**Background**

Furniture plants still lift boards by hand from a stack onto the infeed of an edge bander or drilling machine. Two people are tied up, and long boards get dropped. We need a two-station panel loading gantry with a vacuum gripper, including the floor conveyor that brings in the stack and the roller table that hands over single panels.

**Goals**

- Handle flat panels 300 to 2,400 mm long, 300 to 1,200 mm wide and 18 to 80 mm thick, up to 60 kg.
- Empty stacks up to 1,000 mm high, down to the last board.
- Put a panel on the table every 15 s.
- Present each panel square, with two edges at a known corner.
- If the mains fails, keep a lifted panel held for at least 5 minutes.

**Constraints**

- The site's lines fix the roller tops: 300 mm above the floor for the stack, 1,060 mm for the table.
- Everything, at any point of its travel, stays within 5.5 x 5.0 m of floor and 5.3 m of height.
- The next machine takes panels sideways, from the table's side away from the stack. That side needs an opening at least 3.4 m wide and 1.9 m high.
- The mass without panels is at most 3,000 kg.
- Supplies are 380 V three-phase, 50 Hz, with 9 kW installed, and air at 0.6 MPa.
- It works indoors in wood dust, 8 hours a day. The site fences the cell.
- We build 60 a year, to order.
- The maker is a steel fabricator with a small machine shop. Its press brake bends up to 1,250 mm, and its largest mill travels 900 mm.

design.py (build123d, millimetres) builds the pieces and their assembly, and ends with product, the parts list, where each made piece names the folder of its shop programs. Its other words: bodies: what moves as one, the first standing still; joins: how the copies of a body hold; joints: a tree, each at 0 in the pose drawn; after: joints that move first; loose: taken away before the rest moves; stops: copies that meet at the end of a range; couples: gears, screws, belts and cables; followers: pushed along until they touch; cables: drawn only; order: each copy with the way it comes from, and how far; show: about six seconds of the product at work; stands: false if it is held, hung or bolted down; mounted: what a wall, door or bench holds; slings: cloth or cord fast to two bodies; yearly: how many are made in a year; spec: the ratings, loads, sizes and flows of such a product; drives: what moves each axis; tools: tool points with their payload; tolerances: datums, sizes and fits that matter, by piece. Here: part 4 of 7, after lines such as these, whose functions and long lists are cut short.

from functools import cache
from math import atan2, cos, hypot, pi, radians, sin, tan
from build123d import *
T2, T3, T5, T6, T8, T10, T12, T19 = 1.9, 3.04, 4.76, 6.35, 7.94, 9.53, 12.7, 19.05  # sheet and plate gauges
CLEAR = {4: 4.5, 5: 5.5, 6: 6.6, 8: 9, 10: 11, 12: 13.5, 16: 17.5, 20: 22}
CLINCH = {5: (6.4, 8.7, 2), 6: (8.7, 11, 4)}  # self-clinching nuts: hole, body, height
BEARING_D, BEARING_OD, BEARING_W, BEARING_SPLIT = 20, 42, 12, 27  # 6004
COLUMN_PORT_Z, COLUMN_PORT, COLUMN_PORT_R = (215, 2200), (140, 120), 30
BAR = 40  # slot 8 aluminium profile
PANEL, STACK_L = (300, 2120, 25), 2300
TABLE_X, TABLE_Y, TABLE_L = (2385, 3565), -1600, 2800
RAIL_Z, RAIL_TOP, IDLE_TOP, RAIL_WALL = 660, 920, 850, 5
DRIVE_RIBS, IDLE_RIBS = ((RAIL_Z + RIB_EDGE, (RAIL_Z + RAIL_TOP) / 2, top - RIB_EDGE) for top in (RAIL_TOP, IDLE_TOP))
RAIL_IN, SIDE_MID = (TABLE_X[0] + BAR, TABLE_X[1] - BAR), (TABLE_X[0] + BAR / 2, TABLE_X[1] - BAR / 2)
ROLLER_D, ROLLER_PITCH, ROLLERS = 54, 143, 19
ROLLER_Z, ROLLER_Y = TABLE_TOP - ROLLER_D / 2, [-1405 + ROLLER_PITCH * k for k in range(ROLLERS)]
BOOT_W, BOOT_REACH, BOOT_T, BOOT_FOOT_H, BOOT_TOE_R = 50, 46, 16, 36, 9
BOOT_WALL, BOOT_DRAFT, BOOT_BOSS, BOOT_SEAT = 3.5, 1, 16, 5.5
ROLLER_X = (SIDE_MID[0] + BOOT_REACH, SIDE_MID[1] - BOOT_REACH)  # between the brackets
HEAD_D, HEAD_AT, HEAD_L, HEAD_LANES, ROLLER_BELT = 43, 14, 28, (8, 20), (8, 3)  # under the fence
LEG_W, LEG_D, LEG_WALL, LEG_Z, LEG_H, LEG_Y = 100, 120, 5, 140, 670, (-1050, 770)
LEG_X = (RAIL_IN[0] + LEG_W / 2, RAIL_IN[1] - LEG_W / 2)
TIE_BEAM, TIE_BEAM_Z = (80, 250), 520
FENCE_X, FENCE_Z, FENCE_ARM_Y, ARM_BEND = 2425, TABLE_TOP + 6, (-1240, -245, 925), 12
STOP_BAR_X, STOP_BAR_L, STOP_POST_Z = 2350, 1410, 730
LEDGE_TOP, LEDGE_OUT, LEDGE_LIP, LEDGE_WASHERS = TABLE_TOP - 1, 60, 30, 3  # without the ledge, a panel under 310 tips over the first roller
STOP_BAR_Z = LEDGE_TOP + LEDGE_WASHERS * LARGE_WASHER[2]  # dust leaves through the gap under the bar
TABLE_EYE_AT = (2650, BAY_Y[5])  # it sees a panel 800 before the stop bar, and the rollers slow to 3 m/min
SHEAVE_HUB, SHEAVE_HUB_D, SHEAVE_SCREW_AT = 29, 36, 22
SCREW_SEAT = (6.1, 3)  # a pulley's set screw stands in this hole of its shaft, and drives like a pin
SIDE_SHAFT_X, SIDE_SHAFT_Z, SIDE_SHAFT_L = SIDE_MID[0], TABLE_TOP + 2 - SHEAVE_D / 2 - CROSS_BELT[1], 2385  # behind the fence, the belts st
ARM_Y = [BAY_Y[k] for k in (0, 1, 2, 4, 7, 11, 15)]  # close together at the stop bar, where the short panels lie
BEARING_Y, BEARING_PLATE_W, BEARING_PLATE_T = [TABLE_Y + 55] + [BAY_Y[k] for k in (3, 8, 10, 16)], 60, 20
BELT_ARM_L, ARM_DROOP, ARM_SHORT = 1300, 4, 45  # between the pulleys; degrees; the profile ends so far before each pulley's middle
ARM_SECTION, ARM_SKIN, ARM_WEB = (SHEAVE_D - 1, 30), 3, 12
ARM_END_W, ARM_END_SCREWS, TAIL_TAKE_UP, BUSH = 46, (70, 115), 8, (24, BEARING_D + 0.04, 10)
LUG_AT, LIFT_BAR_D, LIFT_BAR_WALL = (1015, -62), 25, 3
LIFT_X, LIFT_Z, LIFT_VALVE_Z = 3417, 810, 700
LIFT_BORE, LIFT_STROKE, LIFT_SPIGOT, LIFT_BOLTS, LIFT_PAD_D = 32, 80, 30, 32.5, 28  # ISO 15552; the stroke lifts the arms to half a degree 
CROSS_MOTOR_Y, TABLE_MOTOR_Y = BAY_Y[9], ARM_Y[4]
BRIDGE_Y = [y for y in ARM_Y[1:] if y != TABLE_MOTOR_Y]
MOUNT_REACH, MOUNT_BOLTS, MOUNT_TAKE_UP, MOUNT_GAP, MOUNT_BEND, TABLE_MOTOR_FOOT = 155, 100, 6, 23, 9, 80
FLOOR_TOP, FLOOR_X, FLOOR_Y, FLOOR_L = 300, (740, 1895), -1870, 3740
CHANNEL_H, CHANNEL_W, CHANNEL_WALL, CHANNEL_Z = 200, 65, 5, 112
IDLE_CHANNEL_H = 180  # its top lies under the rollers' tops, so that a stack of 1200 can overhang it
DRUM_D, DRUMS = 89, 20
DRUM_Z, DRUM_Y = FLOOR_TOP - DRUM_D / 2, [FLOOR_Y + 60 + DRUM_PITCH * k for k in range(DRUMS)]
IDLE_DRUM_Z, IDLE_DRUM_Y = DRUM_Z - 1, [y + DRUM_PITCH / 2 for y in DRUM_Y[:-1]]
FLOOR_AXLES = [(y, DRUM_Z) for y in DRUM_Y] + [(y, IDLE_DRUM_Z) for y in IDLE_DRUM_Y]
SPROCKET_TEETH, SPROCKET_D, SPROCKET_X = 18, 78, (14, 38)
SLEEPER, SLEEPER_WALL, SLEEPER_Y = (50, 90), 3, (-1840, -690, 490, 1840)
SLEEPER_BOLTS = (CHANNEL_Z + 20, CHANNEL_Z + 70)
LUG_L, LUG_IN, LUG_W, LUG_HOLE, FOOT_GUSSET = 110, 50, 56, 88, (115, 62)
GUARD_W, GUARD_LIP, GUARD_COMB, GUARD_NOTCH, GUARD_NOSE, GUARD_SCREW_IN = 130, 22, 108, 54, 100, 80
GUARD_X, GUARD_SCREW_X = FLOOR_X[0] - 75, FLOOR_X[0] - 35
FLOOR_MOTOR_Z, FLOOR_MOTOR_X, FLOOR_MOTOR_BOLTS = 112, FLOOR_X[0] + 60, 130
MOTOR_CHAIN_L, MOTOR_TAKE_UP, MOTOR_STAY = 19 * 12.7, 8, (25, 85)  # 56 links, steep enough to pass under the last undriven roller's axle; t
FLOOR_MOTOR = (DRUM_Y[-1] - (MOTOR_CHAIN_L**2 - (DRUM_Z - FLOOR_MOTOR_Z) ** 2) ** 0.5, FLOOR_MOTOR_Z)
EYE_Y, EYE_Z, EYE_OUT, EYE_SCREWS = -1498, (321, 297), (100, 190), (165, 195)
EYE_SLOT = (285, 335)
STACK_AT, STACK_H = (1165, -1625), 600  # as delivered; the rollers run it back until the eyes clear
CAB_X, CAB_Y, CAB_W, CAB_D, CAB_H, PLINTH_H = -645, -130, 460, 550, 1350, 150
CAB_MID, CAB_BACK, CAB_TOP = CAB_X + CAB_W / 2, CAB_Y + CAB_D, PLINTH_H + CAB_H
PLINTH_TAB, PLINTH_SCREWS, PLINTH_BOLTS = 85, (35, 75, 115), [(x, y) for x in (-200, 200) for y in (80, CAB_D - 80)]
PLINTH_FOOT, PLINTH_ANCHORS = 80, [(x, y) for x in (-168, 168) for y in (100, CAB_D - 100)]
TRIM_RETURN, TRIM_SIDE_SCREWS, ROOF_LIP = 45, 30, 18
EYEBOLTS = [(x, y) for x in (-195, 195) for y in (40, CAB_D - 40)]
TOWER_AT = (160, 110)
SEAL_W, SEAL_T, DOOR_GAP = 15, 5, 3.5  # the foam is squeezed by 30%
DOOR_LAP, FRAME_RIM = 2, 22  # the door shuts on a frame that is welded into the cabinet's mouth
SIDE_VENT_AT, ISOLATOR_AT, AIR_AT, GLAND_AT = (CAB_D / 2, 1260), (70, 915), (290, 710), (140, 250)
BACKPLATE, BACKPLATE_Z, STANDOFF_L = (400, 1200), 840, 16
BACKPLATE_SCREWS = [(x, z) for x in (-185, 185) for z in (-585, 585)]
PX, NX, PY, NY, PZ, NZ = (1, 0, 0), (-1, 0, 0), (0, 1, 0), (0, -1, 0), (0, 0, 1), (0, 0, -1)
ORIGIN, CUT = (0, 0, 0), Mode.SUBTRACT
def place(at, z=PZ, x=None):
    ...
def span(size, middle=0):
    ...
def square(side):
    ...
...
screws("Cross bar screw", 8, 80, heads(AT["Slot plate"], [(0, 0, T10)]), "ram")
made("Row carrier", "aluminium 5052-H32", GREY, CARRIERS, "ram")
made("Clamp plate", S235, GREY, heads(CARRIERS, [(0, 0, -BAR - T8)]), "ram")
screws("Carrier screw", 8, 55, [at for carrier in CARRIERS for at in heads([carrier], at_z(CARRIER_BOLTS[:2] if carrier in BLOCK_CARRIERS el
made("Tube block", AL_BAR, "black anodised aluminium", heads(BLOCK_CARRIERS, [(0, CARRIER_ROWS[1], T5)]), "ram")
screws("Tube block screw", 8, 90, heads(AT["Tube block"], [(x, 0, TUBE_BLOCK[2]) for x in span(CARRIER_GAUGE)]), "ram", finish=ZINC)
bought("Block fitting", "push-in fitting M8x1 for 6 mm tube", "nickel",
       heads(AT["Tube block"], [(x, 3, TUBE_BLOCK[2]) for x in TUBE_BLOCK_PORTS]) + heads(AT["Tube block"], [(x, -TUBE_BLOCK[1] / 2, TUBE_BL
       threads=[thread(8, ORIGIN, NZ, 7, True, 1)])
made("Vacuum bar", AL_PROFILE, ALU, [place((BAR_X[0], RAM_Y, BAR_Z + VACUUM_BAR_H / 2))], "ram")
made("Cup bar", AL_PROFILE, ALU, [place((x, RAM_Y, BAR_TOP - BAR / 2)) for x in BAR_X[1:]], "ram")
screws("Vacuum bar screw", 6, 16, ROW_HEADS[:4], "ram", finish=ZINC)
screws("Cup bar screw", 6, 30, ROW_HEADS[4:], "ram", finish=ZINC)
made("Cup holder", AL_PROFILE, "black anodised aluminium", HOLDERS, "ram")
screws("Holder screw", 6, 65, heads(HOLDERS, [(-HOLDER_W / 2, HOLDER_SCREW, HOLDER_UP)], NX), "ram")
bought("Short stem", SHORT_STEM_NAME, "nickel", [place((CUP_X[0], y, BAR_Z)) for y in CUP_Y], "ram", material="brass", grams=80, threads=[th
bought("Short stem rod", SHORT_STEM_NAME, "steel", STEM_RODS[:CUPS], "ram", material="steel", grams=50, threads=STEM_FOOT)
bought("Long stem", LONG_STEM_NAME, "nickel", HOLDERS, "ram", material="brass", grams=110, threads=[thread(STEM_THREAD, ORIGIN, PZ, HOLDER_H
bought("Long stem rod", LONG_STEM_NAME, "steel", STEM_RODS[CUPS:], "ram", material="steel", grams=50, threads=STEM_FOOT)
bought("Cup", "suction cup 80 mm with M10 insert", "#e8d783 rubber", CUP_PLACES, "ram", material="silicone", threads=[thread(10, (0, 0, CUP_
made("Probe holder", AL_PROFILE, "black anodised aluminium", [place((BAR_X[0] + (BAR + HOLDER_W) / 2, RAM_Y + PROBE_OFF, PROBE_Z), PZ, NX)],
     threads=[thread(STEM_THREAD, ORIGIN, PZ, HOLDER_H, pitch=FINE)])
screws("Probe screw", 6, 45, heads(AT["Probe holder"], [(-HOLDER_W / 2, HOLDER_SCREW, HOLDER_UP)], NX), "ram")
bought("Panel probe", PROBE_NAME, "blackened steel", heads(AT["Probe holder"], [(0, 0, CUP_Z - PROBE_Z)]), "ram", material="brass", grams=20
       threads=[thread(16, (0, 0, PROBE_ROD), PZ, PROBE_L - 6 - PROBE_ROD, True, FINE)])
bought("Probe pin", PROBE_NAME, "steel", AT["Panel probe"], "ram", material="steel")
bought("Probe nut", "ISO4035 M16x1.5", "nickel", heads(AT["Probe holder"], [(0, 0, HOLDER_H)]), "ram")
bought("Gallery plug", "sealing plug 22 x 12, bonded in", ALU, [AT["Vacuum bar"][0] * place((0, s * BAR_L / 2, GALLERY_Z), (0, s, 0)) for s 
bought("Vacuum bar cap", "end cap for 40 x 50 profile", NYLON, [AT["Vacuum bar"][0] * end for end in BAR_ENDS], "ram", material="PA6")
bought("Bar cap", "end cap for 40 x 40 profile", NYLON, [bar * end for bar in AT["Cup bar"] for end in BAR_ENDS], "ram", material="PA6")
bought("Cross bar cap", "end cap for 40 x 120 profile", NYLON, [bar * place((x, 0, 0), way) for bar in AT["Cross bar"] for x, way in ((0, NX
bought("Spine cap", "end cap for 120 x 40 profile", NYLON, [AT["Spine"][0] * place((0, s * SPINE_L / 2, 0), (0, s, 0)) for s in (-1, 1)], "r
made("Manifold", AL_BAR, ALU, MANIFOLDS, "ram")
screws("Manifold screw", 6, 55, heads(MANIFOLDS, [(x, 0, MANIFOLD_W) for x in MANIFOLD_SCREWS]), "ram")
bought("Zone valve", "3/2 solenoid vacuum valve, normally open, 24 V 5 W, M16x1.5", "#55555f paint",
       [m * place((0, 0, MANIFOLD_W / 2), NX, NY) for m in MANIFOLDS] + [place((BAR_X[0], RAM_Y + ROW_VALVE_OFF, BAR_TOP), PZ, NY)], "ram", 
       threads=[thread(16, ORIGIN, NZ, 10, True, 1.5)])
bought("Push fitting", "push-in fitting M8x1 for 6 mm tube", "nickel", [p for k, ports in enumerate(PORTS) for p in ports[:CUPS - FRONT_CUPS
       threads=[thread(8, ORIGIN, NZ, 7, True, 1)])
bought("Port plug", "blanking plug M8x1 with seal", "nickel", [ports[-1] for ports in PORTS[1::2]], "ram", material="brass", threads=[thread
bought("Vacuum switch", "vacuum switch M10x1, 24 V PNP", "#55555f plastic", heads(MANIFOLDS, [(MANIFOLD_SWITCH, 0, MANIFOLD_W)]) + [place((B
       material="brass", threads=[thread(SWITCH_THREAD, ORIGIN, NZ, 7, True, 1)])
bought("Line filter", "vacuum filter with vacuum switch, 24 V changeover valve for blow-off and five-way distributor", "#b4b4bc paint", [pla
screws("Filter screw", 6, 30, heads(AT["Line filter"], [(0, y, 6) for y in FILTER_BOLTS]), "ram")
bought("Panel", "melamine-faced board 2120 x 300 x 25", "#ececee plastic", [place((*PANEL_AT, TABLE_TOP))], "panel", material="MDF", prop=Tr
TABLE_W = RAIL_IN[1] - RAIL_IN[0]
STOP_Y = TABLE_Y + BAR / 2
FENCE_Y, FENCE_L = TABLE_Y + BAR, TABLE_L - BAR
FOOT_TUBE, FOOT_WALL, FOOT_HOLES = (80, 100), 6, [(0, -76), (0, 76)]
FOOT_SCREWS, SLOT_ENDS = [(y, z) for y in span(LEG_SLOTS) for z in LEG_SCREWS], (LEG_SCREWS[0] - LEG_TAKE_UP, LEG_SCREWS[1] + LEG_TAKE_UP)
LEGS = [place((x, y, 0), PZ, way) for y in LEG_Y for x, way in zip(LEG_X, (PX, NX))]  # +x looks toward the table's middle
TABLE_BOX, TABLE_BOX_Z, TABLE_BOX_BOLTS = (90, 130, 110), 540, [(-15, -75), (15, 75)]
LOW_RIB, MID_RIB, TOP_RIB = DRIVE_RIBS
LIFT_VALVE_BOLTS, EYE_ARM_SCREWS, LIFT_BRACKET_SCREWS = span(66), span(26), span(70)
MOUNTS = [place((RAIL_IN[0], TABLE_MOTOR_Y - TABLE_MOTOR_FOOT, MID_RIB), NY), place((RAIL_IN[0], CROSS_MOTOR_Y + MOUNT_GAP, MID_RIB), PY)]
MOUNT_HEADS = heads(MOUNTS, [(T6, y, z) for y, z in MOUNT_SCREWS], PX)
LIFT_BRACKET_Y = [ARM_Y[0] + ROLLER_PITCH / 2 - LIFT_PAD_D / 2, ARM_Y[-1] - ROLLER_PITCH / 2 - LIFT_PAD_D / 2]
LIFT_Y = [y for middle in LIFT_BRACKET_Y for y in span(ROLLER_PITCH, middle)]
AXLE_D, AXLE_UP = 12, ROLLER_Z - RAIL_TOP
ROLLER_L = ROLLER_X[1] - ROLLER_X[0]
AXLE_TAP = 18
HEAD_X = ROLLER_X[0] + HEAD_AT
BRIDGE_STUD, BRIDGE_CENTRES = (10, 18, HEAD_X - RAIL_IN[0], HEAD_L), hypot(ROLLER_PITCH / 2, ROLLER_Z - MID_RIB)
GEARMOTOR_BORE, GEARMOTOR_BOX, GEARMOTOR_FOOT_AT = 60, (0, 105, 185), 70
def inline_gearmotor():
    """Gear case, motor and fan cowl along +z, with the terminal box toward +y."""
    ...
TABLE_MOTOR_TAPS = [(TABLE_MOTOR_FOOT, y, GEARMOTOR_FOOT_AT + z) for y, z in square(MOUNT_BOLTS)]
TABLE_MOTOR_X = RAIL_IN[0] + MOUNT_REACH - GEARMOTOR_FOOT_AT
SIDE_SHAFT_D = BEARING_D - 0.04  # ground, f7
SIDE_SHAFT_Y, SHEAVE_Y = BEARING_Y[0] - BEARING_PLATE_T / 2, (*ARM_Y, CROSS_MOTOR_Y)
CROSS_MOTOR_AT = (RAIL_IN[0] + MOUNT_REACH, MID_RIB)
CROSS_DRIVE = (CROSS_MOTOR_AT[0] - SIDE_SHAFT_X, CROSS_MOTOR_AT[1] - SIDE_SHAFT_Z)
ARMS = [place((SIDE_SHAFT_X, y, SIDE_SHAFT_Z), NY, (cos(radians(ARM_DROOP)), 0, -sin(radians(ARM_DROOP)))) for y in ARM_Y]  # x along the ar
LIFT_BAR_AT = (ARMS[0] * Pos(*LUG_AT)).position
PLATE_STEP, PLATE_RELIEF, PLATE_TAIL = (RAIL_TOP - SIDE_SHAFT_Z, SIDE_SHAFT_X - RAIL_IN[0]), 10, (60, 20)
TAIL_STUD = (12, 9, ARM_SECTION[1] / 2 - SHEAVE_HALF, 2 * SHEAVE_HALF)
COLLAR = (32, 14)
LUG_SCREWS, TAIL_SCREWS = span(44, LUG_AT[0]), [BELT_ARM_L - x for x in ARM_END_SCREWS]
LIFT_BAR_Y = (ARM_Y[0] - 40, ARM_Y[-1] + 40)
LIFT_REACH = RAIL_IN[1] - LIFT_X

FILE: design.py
@cache
def make_lift_bracket():
    """z = 0 lies on the idle side; two cylinders hang from its shelf by their ISO 15552 front faces."""
    half, root = ROLLER_PITCH / 2 + 30, LIFT_Z - ARM_BEND
    with BuildPart() as p:
        block(span(2 * half), (RAIL_Z, root), (0, T8))
        flange((half, root), (-half, root), T8, LIFT_REACH + 30, ARM_BEND)
        holes([(x, z, 0) for x in LIFT_BRACKET_SCREWS for z in (LOW_RIB, MID_RIB)], PZ, CLEAR[8], T8)
        holes([(x, LIFT_Z, LIFT_REACH) for x in span(ROLLER_PITCH)], PY, LIFT_SPIGOT + 1, T8)
        holes([(x + u, LIFT_Z, LIFT_REACH + v) for x in span(ROLLER_PITCH) for u, v in square(LIFT_BOLTS)], PY, CLEAR[6], T8)
    return p.part


LIFT_BODY, LIFT_CAP, PISTON_L = 94 + LIFT_STROKE, (45, 26), 20
LIFT_PORTS = [(-42, 0, z) for z in (-LIFT_CAP[1] / 2, LIFT_CAP[1] / 2 - LIFT_BODY)]
PISTON_Z = -(LIFT_BODY + LIFT_STROKE + PISTON_L) / 2


@cache
def make_lift_cylinder():
    """Barrel, square end caps and two throttle fittings; z = 0 is its front face."""
    with BuildPart() as p:
        bosses([ORIGIN], NZ, LIFT_BORE + 6, LIFT_BODY)
        for z in (-LIFT_CAP[1], -LIFT_BODY):
            block(span(LIFT_CAP[0]), span(LIFT_CAP[0]), (z, z + LIFT_CAP[1]), 4)
        bosses([ORIGIN], PZ, LIFT_SPIGOT, 18)
        bosses(LIFT_PORTS, PX, 14, 20)
        holes([(0, 0, PISTON_Z)], PZ, LIFT_BORE, LIFT_STROKE + PISTON_L)
        holes([(0, 0, PISTON_Z)], PZ, 12.1, LIFT_BODY)
        holes(at_z(square(LIFT_BOLTS), 0), NZ, 6, 16)
    return p.part


@cache
def make_lift_rod():
    top, r, pad = LIFT_BAR_AT.Z - LIFT_BAR_D / 2 - LIFT_Z, LIFT_BORE / 2 - 0.05, LIFT_PAD_D / 2
    with BuildPart() as p:
        turned([(0, PISTON_Z), (r, PISTON_Z), (r, PISTON_Z + PISTON_L), (6, PISTON_Z + PISTON_L), (6, top - 20), (pad, top - 12), (pad, top), (0, top)])
    return p.part


@cache
def make_cross_gearmotor():
    with BuildPart() as p:
        inline_gearmotor()
        block(span(MOUNT_BOLTS + 24), span(MOUNT_BOLTS + 24), (0, 14), 8)
        holes(at_z(square(MOUNT_BOLTS), 0), PZ, 8, 14)
        holes([ORIGIN], PZ, BEARING_D + 0.1, GEARMOTOR_BORE + 0.1)
    return p.part


@cache
def make_cross_motor_shaft():
    with BuildPart() as p:
        bosses([(0, 0, GEARMOTOR_BORE)], NZ, SIDE_SHAFT_D, GEARMOTOR_BORE + T6 + MOUNT_GAP + SHEAVE_HUB)
        holes([(SIDE_SHAFT_D / 2, 0, -T6 - MOUNT_GAP - SHEAVE_SCREW_AT)], NX, *SCREW_SEAT)
    return p.part


LIFT_VALVE_H = 30
LIFT_VALVE_PORTS, LIFT_VALVE_COIL = [(x, 0, LIFT_VALVE_H) for x in (-18, 0, 18)], (-90, 0, LIFT_VALVE_H / 2)  # cylinders up, air in, cylinders down
G_PORT, G_PITCH, G_DEPTH, FITTING_L = 9.728, 0.907, 8, 11  # ISO 228 G1/8


@cache
def make_lift_valve():
    """Lies on z = 0, with its coil toward -x."""
    with BuildPart() as p:
        block(span(84), span(44), (0, LIFT_VALVE_H), 4)
        block((LIFT_VALVE_COIL[0], -42), span(34), (3, LIFT_VALVE_H - 3), 5, Axis.X)
        holes(LIFT_VALVE_PORTS, NZ, G_PORT, G_DEPTH)
        holes([(x, 0, 0) for x in LIFT_VALVE_BOLTS], PZ, CLEAR[5], LIFT_VALVE_H)
    return p.part


@cache
def make_valve_fitting():
    with BuildPart() as p:
        turned([(2.5, -6), (G_PORT / 2, -6), (G_PORT / 2, 0), (7, 0), (7, FITTING_L), (4, FITTING_L), (4, 3), (2.5, 3)])
    return p.part


# ---------------------------------------------------------------- fence, stop bar and eye
@cache
def make_fence():
    with BuildPart() as p:
        extrude(Plane.XZ * slot_section(1, 1), -FENCE_L)
        holes([(0, y - FENCE_Y, BAR / 2) for y in FENCE_ARM_Y], NZ, CLEAR[8], BAR)
    return p.part


@cache
def make_fence_arm():
    """Its long leg lies on the drive side's outer face, from the middle rib up; its short leg reaches over the shaft and under the fence."""
    high, reach, r = FENCE_Z - T8 - MID_RIB, FENCE_X - TABLE_X[0], ARM_BEND
    with BuildPart() as p:
        block((-25, high - r), span(36), (0, T8))
        flange((high - r, -18), (high - r, 18), T8, T8 + reach + 11, r)
        holes([(z - MID_RIB, 0, 0) for z in (MID_RIB, TOP_RIB)], PZ, CLEAR[6], T8)
        holes([(high, 0, T8 + reach)], PX, 8, T8)
    return p.part


STOP_POST_X, STOP_POST_L = (RAIL_IN[0] + BAR / 2, RAIL_IN[1] - BAR / 2), LEDGE_TOP - T5 - STOP_POST_Z


@cache
def make_stop_post():
    """Drilled for the ribs of either side."""
    with BuildPart() as p:
        extrude(slot_section(1, 1), STOP_POST_L)
        holes([(-BAR / 2, 0, z - STOP_POST_Z) for z in (MID_RIB, IDLE_RIBS[-1], TOP_RIB)], PX, CLEAR[8], BAR)
        blind_taps([(0, 0, STOP_POST_L)], NZ, 8, 24)
    return p.part


@cache
def make_stop_ledge():
    """Drawn upside down; it lies on the stop posts, and its bent edge leads the panels in."""
    edge, wide = 2 * T5 - BAR / 2 - LEDGE_OUT, TABLE_W - 90
    with BuildPart() as p:
        block(span(TABLE_W), span(BAR), (0, T5))
        block(span(wide), (edge, 0), (0, T5))
        flange((-wide / 2, edge), (wide / 2, edge), T5, LEDGE_LIP)
        holes([(x, 0, 0) for x in span(TABLE_W - BAR)], PZ, CLEAR[8], T5)
    return p.part


@cache
def make_stop_bar():
    with BuildPart() as p:
        extrude(Plane.YZ * slot_section(1, 1), STOP_BAR_L)
        holes([(x - STOP_BAR_X, 0, BAR / 2) for x in STOP_POST_X], NZ, CLEAR[8], BAR)
    return p.part


EYE_ARM_REACH, EYE_ARM_Z = TABLE_EYE_AT[0] - RAIL_IN[0], TOP_RIB - 35


@cache
def make_eye_arm():
    bend = T6 + MOUNT_BEND
    with BuildPart() as p:
        block((bend, EYE_ARM_REACH + 18), span(46), (0, T6))
        flange((bend, 23), (bend, -23), T6, RAIL_TOP - EYE_ARM_Z, MOUNT_BEND)
        holes([(0, y, TOP_RIB - EYE_ARM_Z) for y in EYE_ARM_SCREWS], PX, CLEAR[6], T6)
        holes([(EYE_ARM_REACH, 0, 0)], PZ, 12, T6)
    return p.part


TABLE_ROLLER_NAME = f"conveyor roller 54 x {ROLLER_L:.0f}, rubber sleeve, poly-V head 43, two sealed ball bearings, axle tapped M8"
TABLE_MOTOR_NAME = "helical geared motor 380 V 0.37 kW, 200 rpm, on feet, with poly-V pulley 43"
CROSS_MOTOR_NAME = "helical geared motor 380 V 0.18 kW, 100 rpm, with flange and shaft 20"
BRIDGE_NAME, TAIL_NAME = "poly-V idler pulley 43 on an M10 stud, two sealed ball bearings", "flanged idler pulley 64 x 22 on an M12 stud, two sealed ball bearings"
LIFT_NAME = f"pneumatic cylinder ISO 15552, {LIFT_BORE} x {LIFT_STROKE}, with rod pad and throttle fittings"
TABLE_ROLLERS, BRIDGES, TAILS, LIFTS = ([f"{name} {k + 1}" for k in range(len(ys))] for name, ys in (("table roller", ROLLER_Y), ("bridge pulley", BRIDGE_Y), ("tail pulley", ARM_Y), ("belt lift", LIFT_Y)))
# The wheels of the rollers' drive from front to rear, each with its y, z, joint and copy; a belt joins each to the next, in the two lanes by turns
TRAIN = sorted([(y, ROLLER_Z, TABLE_ROLLERS[k], f"Table roller-{k + 1}") for k, y in enumerate(ROLLER_Y)] + [(y, MID_RIB, BRIDGES[k], f"Bridge pulley-{k + 1}") for k, y in enumerate(BRIDGE_Y)]
               + [(TABLE_MOTOR_Y, MID_RIB, "table drive", "Table motor shaft-1")])
TRAIN_BELTS = [("Roller belt" if a[1] == b[1] else "Bridge belt", place((HEAD_X + HEAD_LANES[k % 2], *a[:2]), PX, (0, b[0] - a[0], b[1] - a[1]))) for k, (a, b) in enumerate(zip(TRAIN, TRAIN[1:]))]
made("Table leg", S235, GREY, LEGS)
made("Table beam", S235, GREY, [place((RAIL_IN[0] + LEG_W, y, TIE_BEAM_Z)) for y in LEG_Y])
made("Foot tube", S235, ZINC, heads(LEGS, [((LEG_W - FOOT_TUBE[0]) / 2 - LEG_WALL, 0, 0)]))
made("Foot plate", S235, ZINC, LEGS)
bought("Foot washer", "large washer DIN 9021 M8", ZINC, heads(LEGS, [(LEG_W / 2, y, z) for y, z in FOOT_SCREWS], PX), material="steel")

screws("Foot screw", 8, 16, heads(AT["Foot washer"], [(0, 0, WASHER_T)]), finish=ZINC)
bought("Table box", "junction box 90 x 130 x 110 with terminals", "#b9b9c0 plastic", [place((LEG_X[0], LEG_Y[1] + LEG_D / 2, TABLE_BOX_Z), PY, NX)], material="PC", grams=500)
screws("Table box screw", 5, 10, heads(AT["Table box"], at_z(TABLE_BOX_BOLTS, 3)))
made("Drive side", AL_PROFILE, ALU, [place((SIDE_MID[0], 0, 0))])
made("Idle side", AL_PROFILE, ALU, [place((SIDE_MID[1], 0, 0))])
screws("Leg screw", 10, 25, heads(LEGS, [(LEG_WALL - LEG_W / 2, 0, z) for z in (LOW_RIB, MID_RIB)], PX))
SIDE_ENDS = [place((0, TABLE_Y, 0), NY), place((0, TABLE_Y + TABLE_L, 0), PY, NX)]
bought("Side cap", "end cap for 260 x 40 profile", NYLON, [AT["Drive side"][0] * end for end in SIDE_ENDS], material="PA6")
bought("Low side cap", "end cap for 190 x 40 profile", NYLON, [AT["Idle side"][0] * end for end in SIDE_ENDS], material="PA6")
BRACKETS = [place((x, y, RAIL_TOP), PZ, way) for x, way in zip(SIDE_MID, (PX, NX)) for y in ROLLER_Y]
made("Roller post", AL_PROFILE, ALU, [place((SIDE_MID[1], y, IDLE_TOP)) for y in ROLLER_Y])
made("Roller bracket", "PA6-GF30", NYLON, BRACKETS)
screws("Bracket screw", 8, 20, heads(BRACKETS[:ROLLERS], [(0, 0, BOOT_SEAT)]))
screws("Roller post screw", 8, 90, heads(BRACKETS[ROLLERS:], [(0, 0, BOOT_SEAT)]))
bought("Table axle", TABLE_ROLLER_NAME, "steel", [place((ROLLER_X[0], y, ROLLER_Z), PX) for y in ROLLER_Y], material="steel",
       threads=[thread(8, ORIGIN, PZ, AXLE_TAP), thread(8, (0, 0, ROLLER_L), NZ, AXLE_TAP)])
bought("Table roller", TABLE_ROLLER_NAME, "#eecb7c plastic", AT["Table axle"], TABLE_ROLLERS, material="steel", grams=3000)
screws("Table axle screw", 8, 30, heads(BRACKETS, [(BOOT_REACH - BOOT_T, 0, AXLE_UP)], NX))
bought("Bridge stud", BRIDGE_NAME, "steel", [place((RAIL_IN[0], y, MID_RIB), PX) for y in BRIDGE_Y], material="steel", threads=[thread(BRIDGE_STUD[0], ORIGIN, NZ, BRIDGE_STUD[1], True)])
bought("Bridge pulley", BRIDGE_NAME, NYLON, [place((HEAD_X, y, MID_RIB), PX) for y in BRIDGE_Y], BRIDGES, material="PA6")
for belt, size in (("Roller belt", 416), ("Bridge belt", 630)):
    bought(belt, f"elastic poly-V belt PJ {size}, 3 ribs", "black rubber", [at for name, at in TRAIN_BELTS if name == belt], material="rubber")
made("Motor mount", S235, ZINC, MOUNTS)
screws("Mount screw", 8, 25, MOUNT_HEADS)
bought("Table gearmotor", TABLE_MOTOR_NAME, LIGHT_GREY, [place((TABLE_MOTOR_X, TABLE_MOTOR_Y, MID_RIB), PX, NY)], material="aluminium", grams=10000, threads=threads(8, TABLE_MOTOR_TAPS, NX, 14))
bought("Table motor shaft", TABLE_MOTOR_NAME, "steel", AT["Table gearmotor"], "table motor", material="steel")
bought("Cross gearmotor", CROSS_MOTOR_NAME, LIGHT_GREY, heads(MOUNTS[1:], [(MOUNT_REACH, 0, T6)]), material="aluminium", grams=9000, threads=threads(8, at_z(square(MOUNT_BOLTS), 0), PZ, 14))
bought("Cross motor shaft", CROSS_MOTOR_NAME, "steel", AT["Cross gearmotor"], "cross motor", material="steel")
MOUNT_SLOTS = around([(MOUNT_REACH, 0)], square(MOUNT_BOLTS))
bought("Table motor washer", "large washer DIN 9021 M8", ZINC, heads(MOUNTS[:1], at_z(MOUNT_SLOTS, T6)) + heads(MOUNTS[1:], at_z(MOUNT_SLOTS, 0), NZ), material="steel")
screws("Table motor screw", 8, 20, heads(AT["Table motor washer"], [(0, 0, WASHER_T)]))
made("Side shaft", C45, "steel", [place((SIDE_SHAFT_X, SIDE_SHAFT_Y, SIDE_SHAFT_Z), PY, PZ)], "side shaft")
made("Bearing plate", AL_BAR, ALU, [place((SIDE_SHAFT_X, y + BEARING_PLATE_T / 2, SIDE_SHAFT_Z), NY, PZ) for y in BEARING_Y])
screws("Bearing plate screw", 8, 40, [place((RAIL_IN[0] + PLATE_TAIL[1], y, TOP_RIB), PX) for y in BEARING_Y])
bought("Shaft bearing outer", "BEARING 6004", "steel", heads(AT["Bearing plate"], [(0, 0, BEARING_PLATE_T - BEARING_W)]))
bought("Shaft bearing inner", "BEARING 6004", "steel", AT["Shaft bearing outer"], "side shaft")
PULLEY_BODIES = ["side shaft"] * len(SHEAVE_Y) + ["cross motor"]
made("Belt pulley", AL_BAR, ALU, [place((SIDE_SHAFT_X, y, SIDE_SHAFT_Z), NY, PZ) for y in SHEAVE_Y] + [place((CROSS_MOTOR_AT[0], CROSS_MOTOR_Y, CROSS_MOTOR_AT[1]), NY)], PULLEY_BODIES)
screws("Belt pulley screw", 6, 10, heads(AT["Belt pulley"], [(SIDE_SHAFT_D / 2 - SCREW_SEAT[1] + 10, 0, SHEAVE_SCREW_AT)], PX), PULLEY_BODIES, "ISO4026")
bought("Cross drive belt", "endless flat drive belt 20 x 3", "black rubber", [place((SIDE_SHAFT_X, CROSS_MOTOR_Y, SIDE_SHAFT_Z), NY, (CROSS_DRIVE[0], 0, CROSS_DRIVE[1]))], material="rubber")
ARM_FRONT, ARM_BACK = ARM_SECTION[1] / 2, -ARM_SECTION[1] / 2 - T10
made("Belt arm", AL_PROFILE, ALU, ARMS, "belt arms")
made("Arm head", S235, ZINC, heads(ARMS, [(0, 0, ARM_BACK)]), "belt arms")
bought("Arm bush", "sintered bronze bush 20 x 24 x 10", "bronze", heads(ARMS, [(0, 0, -ARM_FRONT)], NZ), "belt arms", material="bronze")
bought("Shaft collar", "set collar DIN 705 A 20", ZINC, [place((SIDE_SHAFT_X, ARM_Y[-1] + ARM_FRONT + BUSH[2] + 0.3, SIDE_SHAFT_Z), PY, PZ)], "side shaft", material="steel",
       threads=[thread(6, (COLLAR[0] / 2, 0, COLLAR[1] / 2), NX, (COLLAR[0] - BEARING_D) / 2)])
screws("Collar screw", 6, 8, heads(AT["Shaft collar"], [(SIDE_SHAFT_D / 2 + 8, 0, COLLAR[1] / 2)], PX), "side shaft", "ISO4026")
made("Arm tail", S235, ZINC, [arm * place((BELT_ARM_L, 0, ARM_FRONT), PZ, NX) for arm in ARMS], "belt arms")
made("Arm lug", S235, ZINC, heads(ARMS, [(LUG_AT[0], 0, ARM_BACK)]), "belt arms")
screws("Arm screw", 8, 25, [at for arm in ARMS for at in heads([arm], [(x, 0, ARM_BACK) for x in (*ARM_END_SCREWS, *LUG_SCREWS)], NZ) + heads([arm], [(x, 0, ARM_FRONT + T10) for x in TAIL_SCREWS])], "belt arms")
bought("Tail stud", TAIL_NAME, "steel", heads(AT["Arm tail"], [ORIGIN], NZ), "belt arms", material="steel", threads=[thread(TAIL_STUD[0], ORIGIN, NZ, TAIL_STUD[1], True)])
bought("Tail pulley", TAIL_NAME, "#55555f plastic", heads(ARMS, [(BELT_ARM_L, 0, 0)]), TAILS, material="PA6")
bought("Cross belt", "endless conveyor belt 20 x 3 with a high-grip cover", "#b8402e rubber", ARMS, "belt arms", material="rubber")
made("Lift bar", S235, LIGHT_GREY, [place((LIFT_BAR_AT.X, LIFT_BAR_Y[0], LIFT_BAR_AT.Z), PY)], "belt arms")
bought("Lift bar plug", f"ribbed plug for tube {LIFT_BAR_D} x {LIFT_BAR_WALL}", NYLON, [place((LIFT_BAR_AT.X, y, LIFT_BAR_AT.Z), way) for y, way in zip(LIFT_BAR_Y, (NY, PY))], "belt arms", material="LDPE")
screws("Lift bar screw", 5, 10, heads(AT["Arm lug"], [(-LIFT_BAR_D / 2 - 10, LUG_AT[1], T10 / 2)], NX), "belt arms", "ISO4026")
made("Lift bracket", S235, GREY, [place((RAIL_IN[1], y, 0), NX, NY) for y in LIFT_BRACKET_Y])
screws("Lift bracket screw", 8, 25, heads(AT["Lift bracket"], [(x, z, T8) for x in LIFT_BRACKET_SCREWS for z in (LOW_RIB, MID_RIB)]))
bought("Lift cylinder", LIFT_NAME, ALU, [place((LIFT_X, y, LIFT_Z)) for y in LIFT_Y], material="aluminium", grams=600,
       threads=threads(6, at_z(square(LIFT_BOLTS), 0), NZ, 16))
bought("Lift rod", LIFT_NAME, "steel", AT["Lift cylinder"], LIFTS, material="steel", grams=250)
screws("Lift cylinder screw", 6, 20, heads(AT["Lift cylinder"], at_z(square(LIFT_BOLTS), T8)))
bought("Lift valve", "5/2 solenoid valve G1/8, 24 V 3 W, with silencers", "#2d2d35 paint", [place((LEG_X[1], LEG_Y[0] - LEG_D / 2, LIFT_VALVE_Z), NY)], material="aluminium", grams=260,
       threads=[thread(G_PORT, at, NZ, G_DEPTH, pitch=G_PITCH) for at in LIFT_VALVE_PORTS])
screws("Lift valve screw", 5, 40, heads(AT["Lift valve"], [(x, 0, LIFT_VALVE_H) for x in LIFT_VALVE_BOLTS]))
bought("Valve fitting", "push-in fitting G1/8 for 8 mm tube", "nickel", heads(AT["Lift valve"], LIFT_VALVE_PORTS), material="brass", threads=[thread(G_PORT, ORIGIN, NZ, 6, True, G_PITCH)])

made("Fence", AL_PROFILE, ALU, [place((FENCE_X, FENCE_Y, FENCE_Z + BAR / 2))])
made("Fence arm", S235, LIGHT_GREY, [place((TABLE_X[0] - T8, y, MID_RIB), PX, PZ) for y in FENCE_ARM_Y])
screws("Fence arm screw", 6, 25, [place((TABLE_X[0] - T8, y, z), NX) for y in FENCE_ARM_Y for z in (MID_RIB, TOP_RIB)])
bought("Fence washer", "large washer DIN 9021 M8", ZINC, [place((FENCE_X, y, FENCE_Z + BAR)) for y in FENCE_ARM_Y], material="steel")
screws("Fence screw", 8, 50, heads(AT["Fence washer"], [(0, 0, WASHER_T)]), finish=ZINC)
made("Stop post", AL_PROFILE, ALU, [place((x, STOP_Y, STOP_POST_Z)) for x in STOP_POST_X])
bought("Stop post washer", "large washer DIN 9021 M8", ZINC, [place((x + s * BAR / 2, STOP_Y, z), (s, 0, 0)) for x, s, ribs in zip(STOP_POST_X, (1, -1), (DRIVE_RIBS, IDLE_RIBS)) for z in ribs[1:]], material="steel")
screws("Stop post screw", 8, 60, heads(AT["Stop post washer"], [(0, 0, WASHER_T)]))
made("Stop ledge", S235, ZINC, [place((sum(RAIL_IN) / 2, STOP_Y, LEDGE_TOP), NZ)])
bought("Ledge washer", "large washer DIN 9021 M8", ZINC, [place((x, STOP_Y, LEDGE_TOP + k * WASHER_T)) for x in STOP_POST_X for k in range(LEDGE_WASHERS)], material="steel")
made("Stop bar", AL_PROFILE, ALU, [place((STOP_BAR_X, STOP_Y, STOP_BAR_Z + BAR / 2))])
bought("Stop bar cap", "end cap for 40 x 40 profile", NYLON, [AT["Stop bar"][0] * place((x, 0, 0), way) for x, way in ((0, NX), (STOP_BAR_L, PX))], material="PA6")
bought("Stop bar washer", "large washer DIN 9021 M8", ZINC, [place((x, STOP_Y, STOP_BAR_Z + BAR)) for x in STOP_POST_X], material="steel")
screws("Stop bar screw", 8, 70, heads(AT["Stop bar washer"], [(0, 0, WASHER_T)]), finish=ZINC)
made("Eye arm", S235, ZINC, [place((RAIL_IN[0], TABLE_EYE_AT[1], EYE_ARM_Z))], threads=[thread(12, (EYE_ARM_REACH, 0, 0), PZ, T6, pitch=1)])
screws("Eye arm screw", 6, 20, heads(AT["Eye arm"], [(T6, y, TOP_RIB - EYE_ARM_Z) for y in EYE_ARM_SCREWS], PX))
bought("Table eye", "photo-eye M12x1, 24 V PNP, diffuse, 300 mm range", "nickel", [place((*TABLE_EYE_AT, EYE_ARM_Z + 25))], material="brass", threads=[thread(12, ORIGIN, NZ, 65, True, 1)])
sensor_nuts("Table eye nut", [place((*TABLE_EYE_AT, EYE_ARM_Z + T6))])


# ================================================================ floor conveyor
FLOOR_W = FLOOR_X[1] - FLOOR_X[0]
CHANNEL_TOP = CHANNEL_Z + CHANNEL_H
GUARD_JOINTS = [FLOOR_Y + round(FLOOR_L * k / 3) for k in range(4)]  # in three lengths for the brake
GUARD_ENDS = [(a + 0.5, b - 0.5) for a, b in zip(GUARD_JOINTS, GUARD_JOINTS[1:])]
GUARD_SCREWS = [y for a, b in GUARD_ENDS for y in (a + GUARD_SCREW_IN, b - GUARD_SCREW_IN)]
LUGS = [place((x, y, CHANNEL_Z - T19), PZ, way) for x, way in zip(FLOOR_X, (NX, PX)) for y in SLEEPER_Y]
MOTOR_PLATE_Y = SLEEPER_Y[-1] - SLEEPER[0] / 2
MOTOR_PLATE_FRONT = 115
STAY_Y = FLOOR_MOTOR[0] - MOTOR_PLATE_FRONT + MOTOR_STAY[0] / 2
MOTOR_CHAIN_X = SPROCKET_X[(DRUMS - 1) % 2]


def floor_channel(way, high):
    """The web's inner face is x = 0, and the flanges point toward +x; it runs from y = 0 toward y = way."""
    middle, along = CHANNEL_Z + high / 2, lambda y: way * (y - FLOOR_Y)
    with BuildPart() as p:
        block((0, CHANNEL_W), (0, way * FLOOR_L), span(high))
        block((CHANNEL_WALL, CHANNEL_W), (0, way * FLOOR_L), span(high - 2 * CHANNEL_WALL), mode=CUT)
        holes([(0, along(y), z - middle) for y, z in FLOOR_AXLES], PX, CLEAR[10], CHANNEL_WALL)
        if way < 0:
            holes([(FLOOR_X[0] - GUARD_SCREW_X, along(y), high / 2) for y in GUARD_SCREWS], NZ, 5, CHANNEL_WALL)
            holes([(0, along(STAY_Y), z - middle) for z in SLEEPER_BOLTS], PX, CLEAR[10], CHANNEL_WALL)
        holes([(0, along(y), z - middle) for y in SLEEPER_Y for z in SLEEPER_BOLTS], PX, CLEAR[10], CHANNEL_WALL)
        holes([(0, along(EYE_Y), z - middle) for z in EYE_SCREWS], PX, 5, CHANNEL_WALL)
    return p.part


@cache
def make_drive_channel():
    return floor_channel(-1, CHANNEL_H)


@cache
def make_idle_channel():
    return floor_channel(1, IDLE_CHANNEL_H)


@cache
def make_sleeper():
    with BuildPart() as p:
        extrude(Plane.YZ.offset(T8) * box_section(*SLEEPER, SLEEPER_WALL, 2 * SLEEPER_WALL), FLOOR_W - 2 * T8)
        holes([(FLOOR_W / 2, 0, -SLEEPER[1] / 2)], PZ, CLEAR[6], SLEEPER_WALL)  # vent
    return p.part


@cache
def make_sleeper_end():
    with BuildPart() as p:
        with BuildSketch():
            RectangleRounded(*SLEEPER, 2 * SLEEPER_WALL)
        extrude(amount=T8)
        holes([(0, z - CHANNEL_Z - SLEEPER[1] / 2, 0) for z in SLEEPER_BOLTS], PZ, 10, T8)
    return p.part


@cache
def make_foot_lug():
    """Reaches in under the sleeper, which takes its moment."""
    with BuildPart() as p:
        extrude(outline([(-LUG_IN, -LUG_W / 2), (LUG_L, 6 - LUG_W / 2), (LUG_L, LUG_W / 2 - 6), (-LUG_IN, LUG_W / 2)], 6), T19)
        holes([(LUG_HOLE, 0, 0)], PZ, 16, T19)
    return p.part


@cache
def make_foot_gusset():
    """x = 0 is the channel's web, and y = 0 the sleeper's underside."""
    reach, drop = FOOT_GUSSET
    with BuildPart() as p:
        extrude(outline([(-reach, 0), (-reach, -drop), (LUG_HOLE - 50, -drop), (LUG_HOLE - 15, -T19 - 10), (LUG_HOLE - 15, -T19), (-LUG_IN - 1, -T19), (-LUG_IN - 1, 0)]), T6)
    return p.part


CHAIN_FLOOR, CHAIN_FLOOR_L = (50, 3), 3370


@cache
def make_chain_floor():
    """Closes the chains' room from below, as far as the motor's stay."""
    with BuildPart() as p:
        block((0, CHAIN_FLOOR[0]), (0, CHAIN_FLOOR_L), (0, CHAIN_FLOOR[1]))
    return p.part


@cache
def make_chain_skirt():
    """Hangs from the drive channel, and keeps hands out of the motor's chain."""
    with BuildPart() as p:
        with BuildSketch():
            RectangleRounded(300, CHANNEL_Z - 20, 3, align=(Align.CENTER, Align.MAX))
        extrude(amount=T3)
    return p.part


@cache
def make_levelling_foot():
    with BuildPart() as p:
        turned([(0, 0), (36, 0), (36, 8), (16, 20), (8, 20), (8, 184), (7, 185), (0, 185)])
        hexagon(19, (20, 34))
    return p.part


def sprocket(z):
    """08B, 7 wide."""
    with BuildSketch(Plane.XY.offset(z - 3.5)) as s:
        Circle(SPROCKET_D / 2)
        with PolarLocations(SPROCKET_D / 2 - 2.2, SPROCKET_TEETH):
            Circle(4.4, mode=CUT)
    extrude(s.sketch, 7)


@cache
def make_floor_roller():
    """Galvanised tube with a double sprocket head; z = 0 is the drive channel's web."""
    r, start, end = DRUM_D / 2, 58, FLOOR_W - 4
    with BuildPart() as p:
        turned([(10.05, 4), (24, 4), (24, start), (r - 2, start), (r, start + 2), (r, end - 2), (r - 2, end), (10.05, end), (10.05, end - 20), (r - 2.5, end - 20), (r - 2.5, start + 16), (10.05, start + 16)])
        for z in SPROCKET_X:
            sprocket(z)
        holes([ORIGIN], PZ, 20.1, start)
    return p.part


@cache
def make_floor_axle():
    end = [(0, 24), (5, 24), (5, 0), (13, 0), (13, 3.9), (10, 3.9)]
    with BuildPart() as p:
        turned(end + [(x, FLOOR_W - z) for x, z in reversed(end)])
    return p.part


@cache
def make_idle_floor_roller():
    """Tube and axle are drawn in one, because nothing drives it; the bare axle passes between a chain's runs."""
    r, start, end = DRUM_D / 2, 58, FLOOR_W - 5
    axle = [(0, 24), (5, 24), (5, 0), (13, 0), (13, 3.9), (10, 3.9)]
    with BuildPart() as p:
        turned(axle + [(10, start), (r - 2, start), (r, start + 2), (r, end - 2), (r - 2, end), (10, end)] + [(x, FLOOR_W - z) for x, z in reversed(axle)])
        turned([(10, start + 16), (r - 2.5, start + 16), (r - 2.5, end - 20), (10, end - 20)], mode=CUT)
    return p.part


@cache
def make_roller_chain(centres):
    with BuildPart() as p:
        for inside, width in ((SPROCKET_D - 14, (-6, -4)), (SPROCKET_D, (-4, 4)), (SPROCKET_D - 14, (4, 6))):
            with BuildSketch(Plane.XY.offset(width[0])):
                with Locations((centres / 2, 0)):
                    SlotCenterToCenter(centres, SPROCKET_D + 4)
                    SlotCenterToCenter(centres, inside, mode=CUT)
            extrude(amount=width[1] - width[0])
    return p.part


@cache
def make_motor_plate():
    """Spans from the last sleeper to its stay; the slots take up the chain."""
    reach, front = MOTOR_PLATE_Y - FLOOR_MOTOR[0], MOTOR_PLATE_FRONT
    with BuildPart() as p:
        with BuildSketch():
            Polygon((-front, -85), (front, -85), (reach, 5), (reach, 85), (-front, 85), align=None)
            SlotCenterToCenter(2 * MOTOR_TAKE_UP, 84, mode=CUT)
            with Locations(*square(FLOOR_MOTOR_BOLTS)):
                SlotCenterToCenter(2 * MOTOR_TAKE_UP, 10, mode=CUT)
        extrude(amount=T10)
    return p.part


@cache
def make_motor_stay():
    with BuildPart() as p:
        block((0, FLOOR_MOTOR_X - FLOOR_X[0]), span(MOTOR_STAY[0]), (0, MOTOR_STAY[1]))
        blind_taps([(0, 0, z - CHANNEL_Z) for z in SLEEPER_BOLTS], PX, 10, 18)
    return p.part


@cache
def make_floor_gearmotor():
    with BuildPart() as p:
        block(span(160), span(160), (0, 12), 12)
        turned([(0, -4), (40, -4), (40, 12), (68, 12), (68, 130), (76, 134), (76, 320), (80, 322), (80, 395), (66, 408), (0, 408)])
        block((-125, -70), span(90), (170, 270), 6, Axis.X)
        holes([(0, 0, -4)], PZ, 25.1, 84.1)
        holes(at_z(square(FLOOR_MOTOR_BOLTS), 0), PZ, CLEAR[8], 12)
    return p.part


@cache
def make_floor_motor_shaft():
    at = FLOOR_X[0] + MOTOR_CHAIN_X - FLOOR_MOTOR_X - T10
    with BuildPart() as p:
        turned([(0, at - 4), (22, at - 4), (22, at + 24), (12.5, at + 24), (12.5, 80), (0, 80)])
        sprocket(at)
    return p.part


@cache
def make_guard(k=1):
    """Drawn upside down; the lip hangs outside the channel, the comb drops over the rollers' hubs inside the chains, and a nose closes each end."""
    start, end = GUARD_ENDS[k]
    length, inner, axles = end - start, GUARD_W - 2 * T2, CHANNEL_TOP + T2 - DRUM_Z
    with BuildPart() as p:
        block((0, length), (2 * T2, inner), (0, T2))
        flange((0, 2 * T2), (length, 2 * T2), T2, GUARD_LIP)
        flange((length, inner), (0, inner), T2, GUARD_COMB)
        with BuildSketch(Plane.XZ.offset(-GUARD_W)):
            with Locations(*[(y - start, axles + GUARD_COMB / 2) for y, _ in FLOOR_AXLES if start - 1 < y < end + 1]):
                SlotCenterToCenter(GUARD_COMB, GUARD_NOTCH, rotation=90)
        extrude(amount=T2, mode=CUT)
        holes([(x, GUARD_SCREW_X - GUARD_X, 0) for x in (GUARD_SCREW_IN, length - GUARD_SCREW_IN)], PZ, CLEAR[5], T2)
        sides = FLOOR_X[0] - GUARD_X, inner - T2
        if k == 0:
            block((-T2, 0), sides, (0, T2))
            flange((-T2, sides[1]), (-T2, sides[0]), T2, GUARD_NOSE)
        if k == len(GUARD_ENDS) - 1:
            block((length, length + T2), sides, (0, T2))
            flange((length + T2, sides[0]), (length + T2, sides[1]), T2, GUARD_NOSE)
    return p.part


def make_front_guard():
    return make_guard(0)


def make_rear_guard():
    return make_guard(2)


@cache
def make_eye_bracket(out=EYE_OUT[0]):
    """Reaches from the channel's web out past the widest stack, and up to the slot in which the eye is set."""
    foot, rise, r = EYE_SCREWS[1] + 14, EYE_SLOT[1] + 22, EYE_BEND
    with BuildPart() as p:
        block((T6 + r, out - r), span(60), (0, T6))
        flange((out - r, -30), (out - r, 30), T6, rise - EYE_SEAT, r)
        flange((T6 + r, 30), (T6 + r, -30), T6, foot - EYE_SEAT, r)
        holes([(0, 0, z - EYE_SEAT) for z in EYE_SCREWS], PX, CLEAR[5], T6)
        holes([(out, 0, z - EYE_SEAT) for z in EYE_SCREWS], PX, EYE_KEY_HOLE, T6)
        with BuildSketch(Plane.YZ.offset(out)):
            with Locations((0, sum(EYE_SLOT) / 2 - EYE_SEAT)):
                SlotCenterToCenter(EYE_SLOT[1] - EYE_SLOT[0], 12.5, rotation=90)
        extrude(amount=T6, mode=CUT)
    return p.part


def make_far_eye_bracket():
    return make_eye_bracket(EYE_OUT[1])


@cache
def make_stack():
    """The boards' eased edges leave a seam between each two."""
    (w, _, t), length, ease = PANEL, STACK_L, 1.5
    with BuildPart() as p:
        block((ease, w - ease), (ease, length - ease), (0, STACK_H))
        with Locations(*[(0, 0, z + ease / 2) for z in range(0, STACK_H, t)]):
            Box(w, length, t - ease, align=Align.MIN)
    return p.part


EYE_SEAT, EYE_BEND, EYE_KEY_HOLE = 135, 10, 14
FLOOR_ROLLER_NAME = "chain-driven conveyor roller 89 x 1155, double 08B sprocket, two sealed ball bearings"
FLOOR_MOTOR_NAME = "helical geared motor 380 V 0.75 kW, 43 rpm, with 18-tooth 08B sprocket"
FLOOR_ROLLERS = [f"floor roller {k + 1}" for k in range(DRUMS)]
MOTOR_CHAIN = (DRUM_Y[-1] - FLOOR_MOTOR[0], DRUM_Z - FLOOR_MOTOR[1])
made("Drive channel", S235, GREY, [place((FLOOR_X[0], FLOOR_Y, CHANNEL_Z + CHANNEL_H / 2), PZ, NX)])
made("Idle channel", S235, GREY, [place((FLOOR_X[1], FLOOR_Y, CHANNEL_Z + IDLE_CHANNEL_H / 2))])
made("Sleeper", S235, GREY, [place((FLOOR_X[0], y, CHANNEL_Z + SLEEPER[1] / 2)) for y in SLEEPER_Y])
made("Sleeper end", S235, GREY, [place((x, y, CHANNEL_Z + SLEEPER[1] / 2), way) for x, way in zip(FLOOR_X, (PX, NX)) for y in SLEEPER_Y])
screws("Sleeper bolt", 10, 20, [place((x + s * CHANNEL_WALL, y, z), (s, 0, 0)) for x, s, ys in zip(FLOOR_X, (-1, 1), ((*SLEEPER_Y, STAY_Y), SLEEPER_Y)) for y in ys for z in SLEEPER_BOLTS])
made("Foot lug", S235, GREY, LUGS, threads=[thread(16, (LUG_HOLE, 0, 0), PZ, T19)])
made("Foot gusset", S235, GREY, heads(LUGS, [(0, y + T6 / 2, T19) for y in span(SLEEPER[0] - 4 * SLEEPER_WALL - T6)], NY))
made("Chain floor", S235, GREY, [place((FLOOR_X[0], FLOOR_Y, CHANNEL_Z + SLEEPER[1] + 0.5))])
made("Chain skirt", S235, GREY, [place((FLOOR_X[0] - CHANNEL_WALL, FLOOR_MOTOR[0], CHANNEL_Z), PX)])
made("Motor plate", S235, GREY, [place((FLOOR_MOTOR_X, *FLOOR_MOTOR), PX)])
made("Motor stay", S235, GREY, [place((FLOOR_X[0], STAY_Y, CHANNEL_Z))])
bought("Levelling foot", "levelling foot M16 x 165, pad 72", "#33333d paint", heads(LUGS, [(LUG_HOLE, 0, T19 - CHANNEL_Z)]), material="steel", threads=[thread(16, (0, 0, 34), PZ, 151, True)])
bought("Foot nut", "ISO4032 M16", ZINC, heads(LUGS, [(LUG_HOLE, 0, T19)]))
bought("Floor axle", FLOOR_ROLLER_NAME, "steel", [place((FLOOR_X[0], y, DRUM_Z), PX) for y in DRUM_Y], material="steel", threads=[thread(10, ORIGIN, PZ, 24), thread(10, (0, 0, FLOOR_W), NZ, 24)])
bought("Floor roller", FLOOR_ROLLER_NAME, "#d9dade zinc steel", AT["Floor axle"], FLOOR_ROLLERS, material="steel", grams=7000)
bought("Idle floor roller", "undriven conveyor roller 89 x 1092 on a 1155 axle tapped M10, two sealed ball bearings", "#d9dade zinc steel", [place((FLOOR_X[0], y, IDLE_DRUM_Z), PX) for y in IDLE_DRUM_Y],
       material="steel", grams=10000, threads=[thread(10, ORIGIN, PZ, 24), thread(10, (0, 0, FLOOR_W), NZ, 24)])
screws("Axle screw", 10, 25, [place((x + s * CHANNEL_WALL, y, z), (s, 0, 0)) for x, s in zip(FLOOR_X, (-1, 1)) for y, z in FLOOR_AXLES])
bought("Roller chain", "roller chain 08B, 48 links", "blackened steel", [place((FLOOR_X[0] + SPROCKET_X[k % 2], y, DRUM_Z), PX) for k, y in enumerate(DRUM_Y[:-1])], material="steel")
bought("Motor chain", "roller chain 08B, 56 links", "blackened steel", [place((FLOOR_X[0] + MOTOR_CHAIN_X, *FLOOR_MOTOR), PX, (0, *MOTOR_CHAIN))], material="steel")
bought("Floor gearmotor", FLOOR_MOTOR_NAME, LIGHT_GREY, [place((FLOOR_MOTOR_X + T10, *FLOOR_MOTOR), PX)], material="aluminium", grams=21000)
bought("Floor motor shaft", FLOOR_MOTOR_NAME, "steel", AT["Floor gearmotor"], "floor motor", material="steel")
screws("Floor motor screw", 8, 35, heads(AT["Floor gearmotor"], at_z(square(FLOOR_MOTOR_BOLTS), 12)))
bought("Floor motor washer", "large washer DIN 9021 M8", ZINC, heads(AT["Motor plate"], at_z(square(FLOOR_MOTOR_BOLTS), 0), NZ), material="steel")
bought("Floor motor nut", "ISO4032 M8", ZINC, heads(AT["Floor motor washer"], [(0, 0, WASHER_T)]))
GUARDS = [place((GUARD_X, y, CHANNEL_TOP + T2), NZ, PY) for y, _ in GUARD_ENDS]
made("Front guard", DC01, ORANGE, GUARDS[:1])
made("Guard", DC01, ORANGE, GUARDS[1:2])
made("Rear guard", DC01, ORANGE, GUARDS[2:])
screws("Guard screw", 5, 8, [place((GUARD_SCREW_X, y, CHANNEL_TOP + T2)) for y in GUARD_SCREWS], standard="ISO7380")
EYE_BRACKETS = [place((x + s * CHANNEL_WALL, EYE_Y, EYE_SEAT), PZ, (s, 0, 0)) for x, s in zip(FLOOR_X, (-1, 1))]
EYE_SEATS = [at * place((out, 0, z - EYE_SEAT), NX) for at, out, z in zip(EYE_BRACKETS, EYE_OUT, EYE_Z)]
made("Eye bracket", S235, GREY, EYE_BRACKETS[:1])
made("Far eye bracket", S235, GREY, EYE_BRACKETS[1:])
screws("Eye bracket screw", 5, 12, heads(EYE_BRACKETS, [(T6, 0, z - EYE_SEAT) for z in EYE_SCREWS], PX))
bought("Floor eye", "through-beam photo-eye M12x1, 24 V PNP", "nickel", heads(EYE_SEATS, [(0, 0, 15)]), material="brass", threads=[thread(12, ORIGIN, NZ, 45, True, 1)])
sensor_nuts("Floor eye nut", EYE_SEATS + heads(EYE_SEATS, [(0, 0, -T6)], NZ))
bought("Stack", "stack of 24 melamine-faced boards 2300 x 300 x 25", "#ececee plastic", [place((*STACK_AT, FLOOR_TOP))], material="MDF", prop=True)


# ================================================================ control cabinet
SHELL_W = CAB_W - 2 * T2
DOOR = place((CAB_MID, CAB_Y - DOOR_GAP, 0), NY)  # x across, y up, z out; z = 0 is the door's inside
LEFT_WALL = place((CAB_X, CAB_Y, 0), NX, NY)  # z out; z = 0 is the wall's outside
ROOF = place((CAB_MID, CAB_Y, CAB_TOP))
ROOF_TOP = ROOF * Pos(0, 0, T2)
BOARD = place((CAB_MID, CAB_BACK - STANDOFF_L, BACKPLATE_Z), NY)
BOARD_FACE = BOARD * Pos(0, 0, T3)
VENT_CUT, VENT_BOLTS, SCREEN_CUT, SCREEN_DEPTH = 124, square(137), (192, 138), 38
SCREEN_CLAMPS = [place((x, 58 * s, -SCREEN_DEPTH), NZ, (0, s, 0)) for x in span(120) for s in (-1, 1)]
LOCK_BOLTS, AIR_BOLTS, HINGE_BOLTS = [(0, -62), (0, 62)], [(-30, 0), (30, 0)], span(36)
BUTTON_HOLE, GLAND_THREAD, STIFFENER = 22.3, 25, 20


def on_wall(points, z=0):
    return [(-y, h, z) for y, h in points]


@cache
def make_plinth_side():
    """A tray that stands on edge: it is anchored by its lower flange, the cabinet bolts to its upper one, and the trims to its ends."""
    half, bend, side = CAB_D / 2 - T2 - 2 * T3, 2 * T3, CAB_W / 2 - T2
    with BuildPart() as p:
        block((-half + 3, half - 3), (bend, PLINTH_H - bend), (0, T3))
        block((-half, half), (bend + 3, PLINTH_H - bend - 3), (0, T3))
        flange((-half + 3, bend), (half - 3, bend), T3, PLINTH_FOOT)
        flange((half - 3, PLINTH_H - bend), (-half + 3, PLINTH_H - bend), T3, 42)
        flange((half, bend + 3), (half, PLINTH_H - bend - 3), T3, PLINTH_TAB)
        flange((-half, PLINTH_H - bend - 3), (-half, bend + 3), T3, PLINTH_TAB)
        holes([(y - CAB_D / 2, PLINTH_H, side - x) for x, y in PLINTH_BOLTS if x > 0], NY, CLINCH[6][0], T3)
        holes([(y - CAB_D / 2, 0, side - x) for x, y in PLINTH_ANCHORS if x > 0], PY, CLEAR[12], T3)
        holes([(-CAB_D / 2, z, PLINTH_TAB - 15 - T2) for z in PLINTH_SCREWS], PX, CLINCH[5][0], CAB_D)
        holes([(x, z, 0) for x in span(CAB_D - 2 * TRIM_SIDE_SCREWS) for z in PLINTH_SCREWS], PZ, CLINCH[5][0], T3)
    return p.part


@cache
def make_plinth_trim():
    """Wraps round the plinth's corners; z = 0 is its outside."""
    half = CAB_W / 2 - 2 * T2
    with BuildPart() as p:
        block((-half, half), (0, PLINTH_H), (0, T2))
        flange((half, 0), (half, PLINTH_H), T2, TRIM_RETURN)
        flange((-half, PLINTH_H), (-half, 0), T2, TRIM_RETURN)
        holes([(x, z, 0) for x in span(CAB_W - 2 * (PLINTH_TAB - 15)) for z in PLINTH_SCREWS], PZ, CLEAR[5], T2)
        holes([(-CAB_W / 2, z, TRIM_SIDE_SCREWS) for z in PLINTH_SCREWS], PX, CLEAR[5], CAB_W)
    return p.part


@cache
def make_roof_cap():
    """Drawn upside down; its lips hang over the side walls' seams, and the eye bolts hold it."""
    half = CAB_W / 2
    with BuildPart() as p:
        block((-half, half), (-CAB_D, 0), (0, T2))
        flange((half, -CAB_D), (half, 0), T2, ROOF_LIP)
        flange((-half, 0), (-half, -CAB_D), T2, ROOF_LIP)
        holes([(x, -y, 0) for x, y in EYEBOLTS], PZ, CLEAR[10], T2)
        holes([(TOWER_AT[0], -TOWER_AT[1], 0)], PZ, BUTTON_HOLE, T2)
    return p.part


@cache
def make_door_frame():
    """Stiffens the walls' front edges, and gives the seal a flat face."""
    wide, high = SHELL_W, CAB_H - 2 * T2
    with BuildPart() as p:
        with BuildSketch():
            Rectangle(wide, high)
            RectangleRounded(wide - 2 * FRAME_RIM, high - 2 * FRAME_RIM, 8, mode=CUT)
        extrude(amount=T3)
    return p.part


@cache
def make_cabinet_shell():
    """Back, roof and floor in one; it lies on its back, with y up the cabinet."""
    with BuildPart() as p:
        block(span(SHELL_W), (2 * T2, CAB_H - 2 * T2), (0, T2))
        flange((-SHELL_W / 2, 2 * T2), (SHELL_W / 2, 2 * T2), T2, CAB_D)
        flange((SHELL_W / 2, CAB_H - 2 * T2), (-SHELL_W / 2, CAB_H - 2 * T2), T2, CAB_D)
        holes([(x, 0, CAB_D - y) for x, y in PLINTH_BOLTS], PY, CLEAR[6], T2)
        holes([(x, CAB_H, CAB_D - y) for x, y in EYEBOLTS], NY, CLEAR[10], T2)
        holes([(TOWER_AT[0], CAB_H, CAB_D - TOWER_AT[1])], NY, BUTTON_HOLE, T2)
        holes([(x, z + BACKPLATE_Z - PLINTH_H, 0) for x, z in BACKPLATE_SCREWS], PZ, STANDOFF_D, T2)
    return p.part


def cabinet_wall():
    with BuildSketch() as s:
        with Locations((0, PLINTH_H)):
            RectangleRounded(CAB_D, CAB_H, 3, align=(Align.MAX, Align.MIN))
    extrude(s.sketch, -T2)


@cache
def make_left_wall():
    with BuildPart() as p:
        cabinet_wall()
        block(span(VENT_CUT, -SIDE_VENT_AT[0]), span(VENT_CUT, SIDE_VENT_AT[1]), (-T2, 0), 4, mode=CUT)
        holes(on_wall(around([SIDE_VENT_AT], VENT_BOLTS) + around([AIR_AT], AIR_BOLTS)), NZ, CLEAR[5], T2)
        holes(on_wall([ISOLATOR_AT]), NZ, BUTTON_HOLE, T2)
        holes(on_wall([GLAND_AT]), NZ, GLAND_THREAD + 0.5, T2)
        holes(on_wall([AIR_AT]), NZ, 24, T2)
    return p.part


RIGHT_PORT, PORT_SIZE, PORT_R = (CAB_D - 140, COLUMN_PORT_Z[0]), (170, 80), 20
PORT_BOLTS, LANE = [(x, y) for x in span(PORT_SIZE[0] + 14) for y in span(PORT_SIZE[1] + 14)], 16
UPPER_ROW, LOWER_ROW, EARTH_ROWS = 14, -18, (-8, -18, -28)
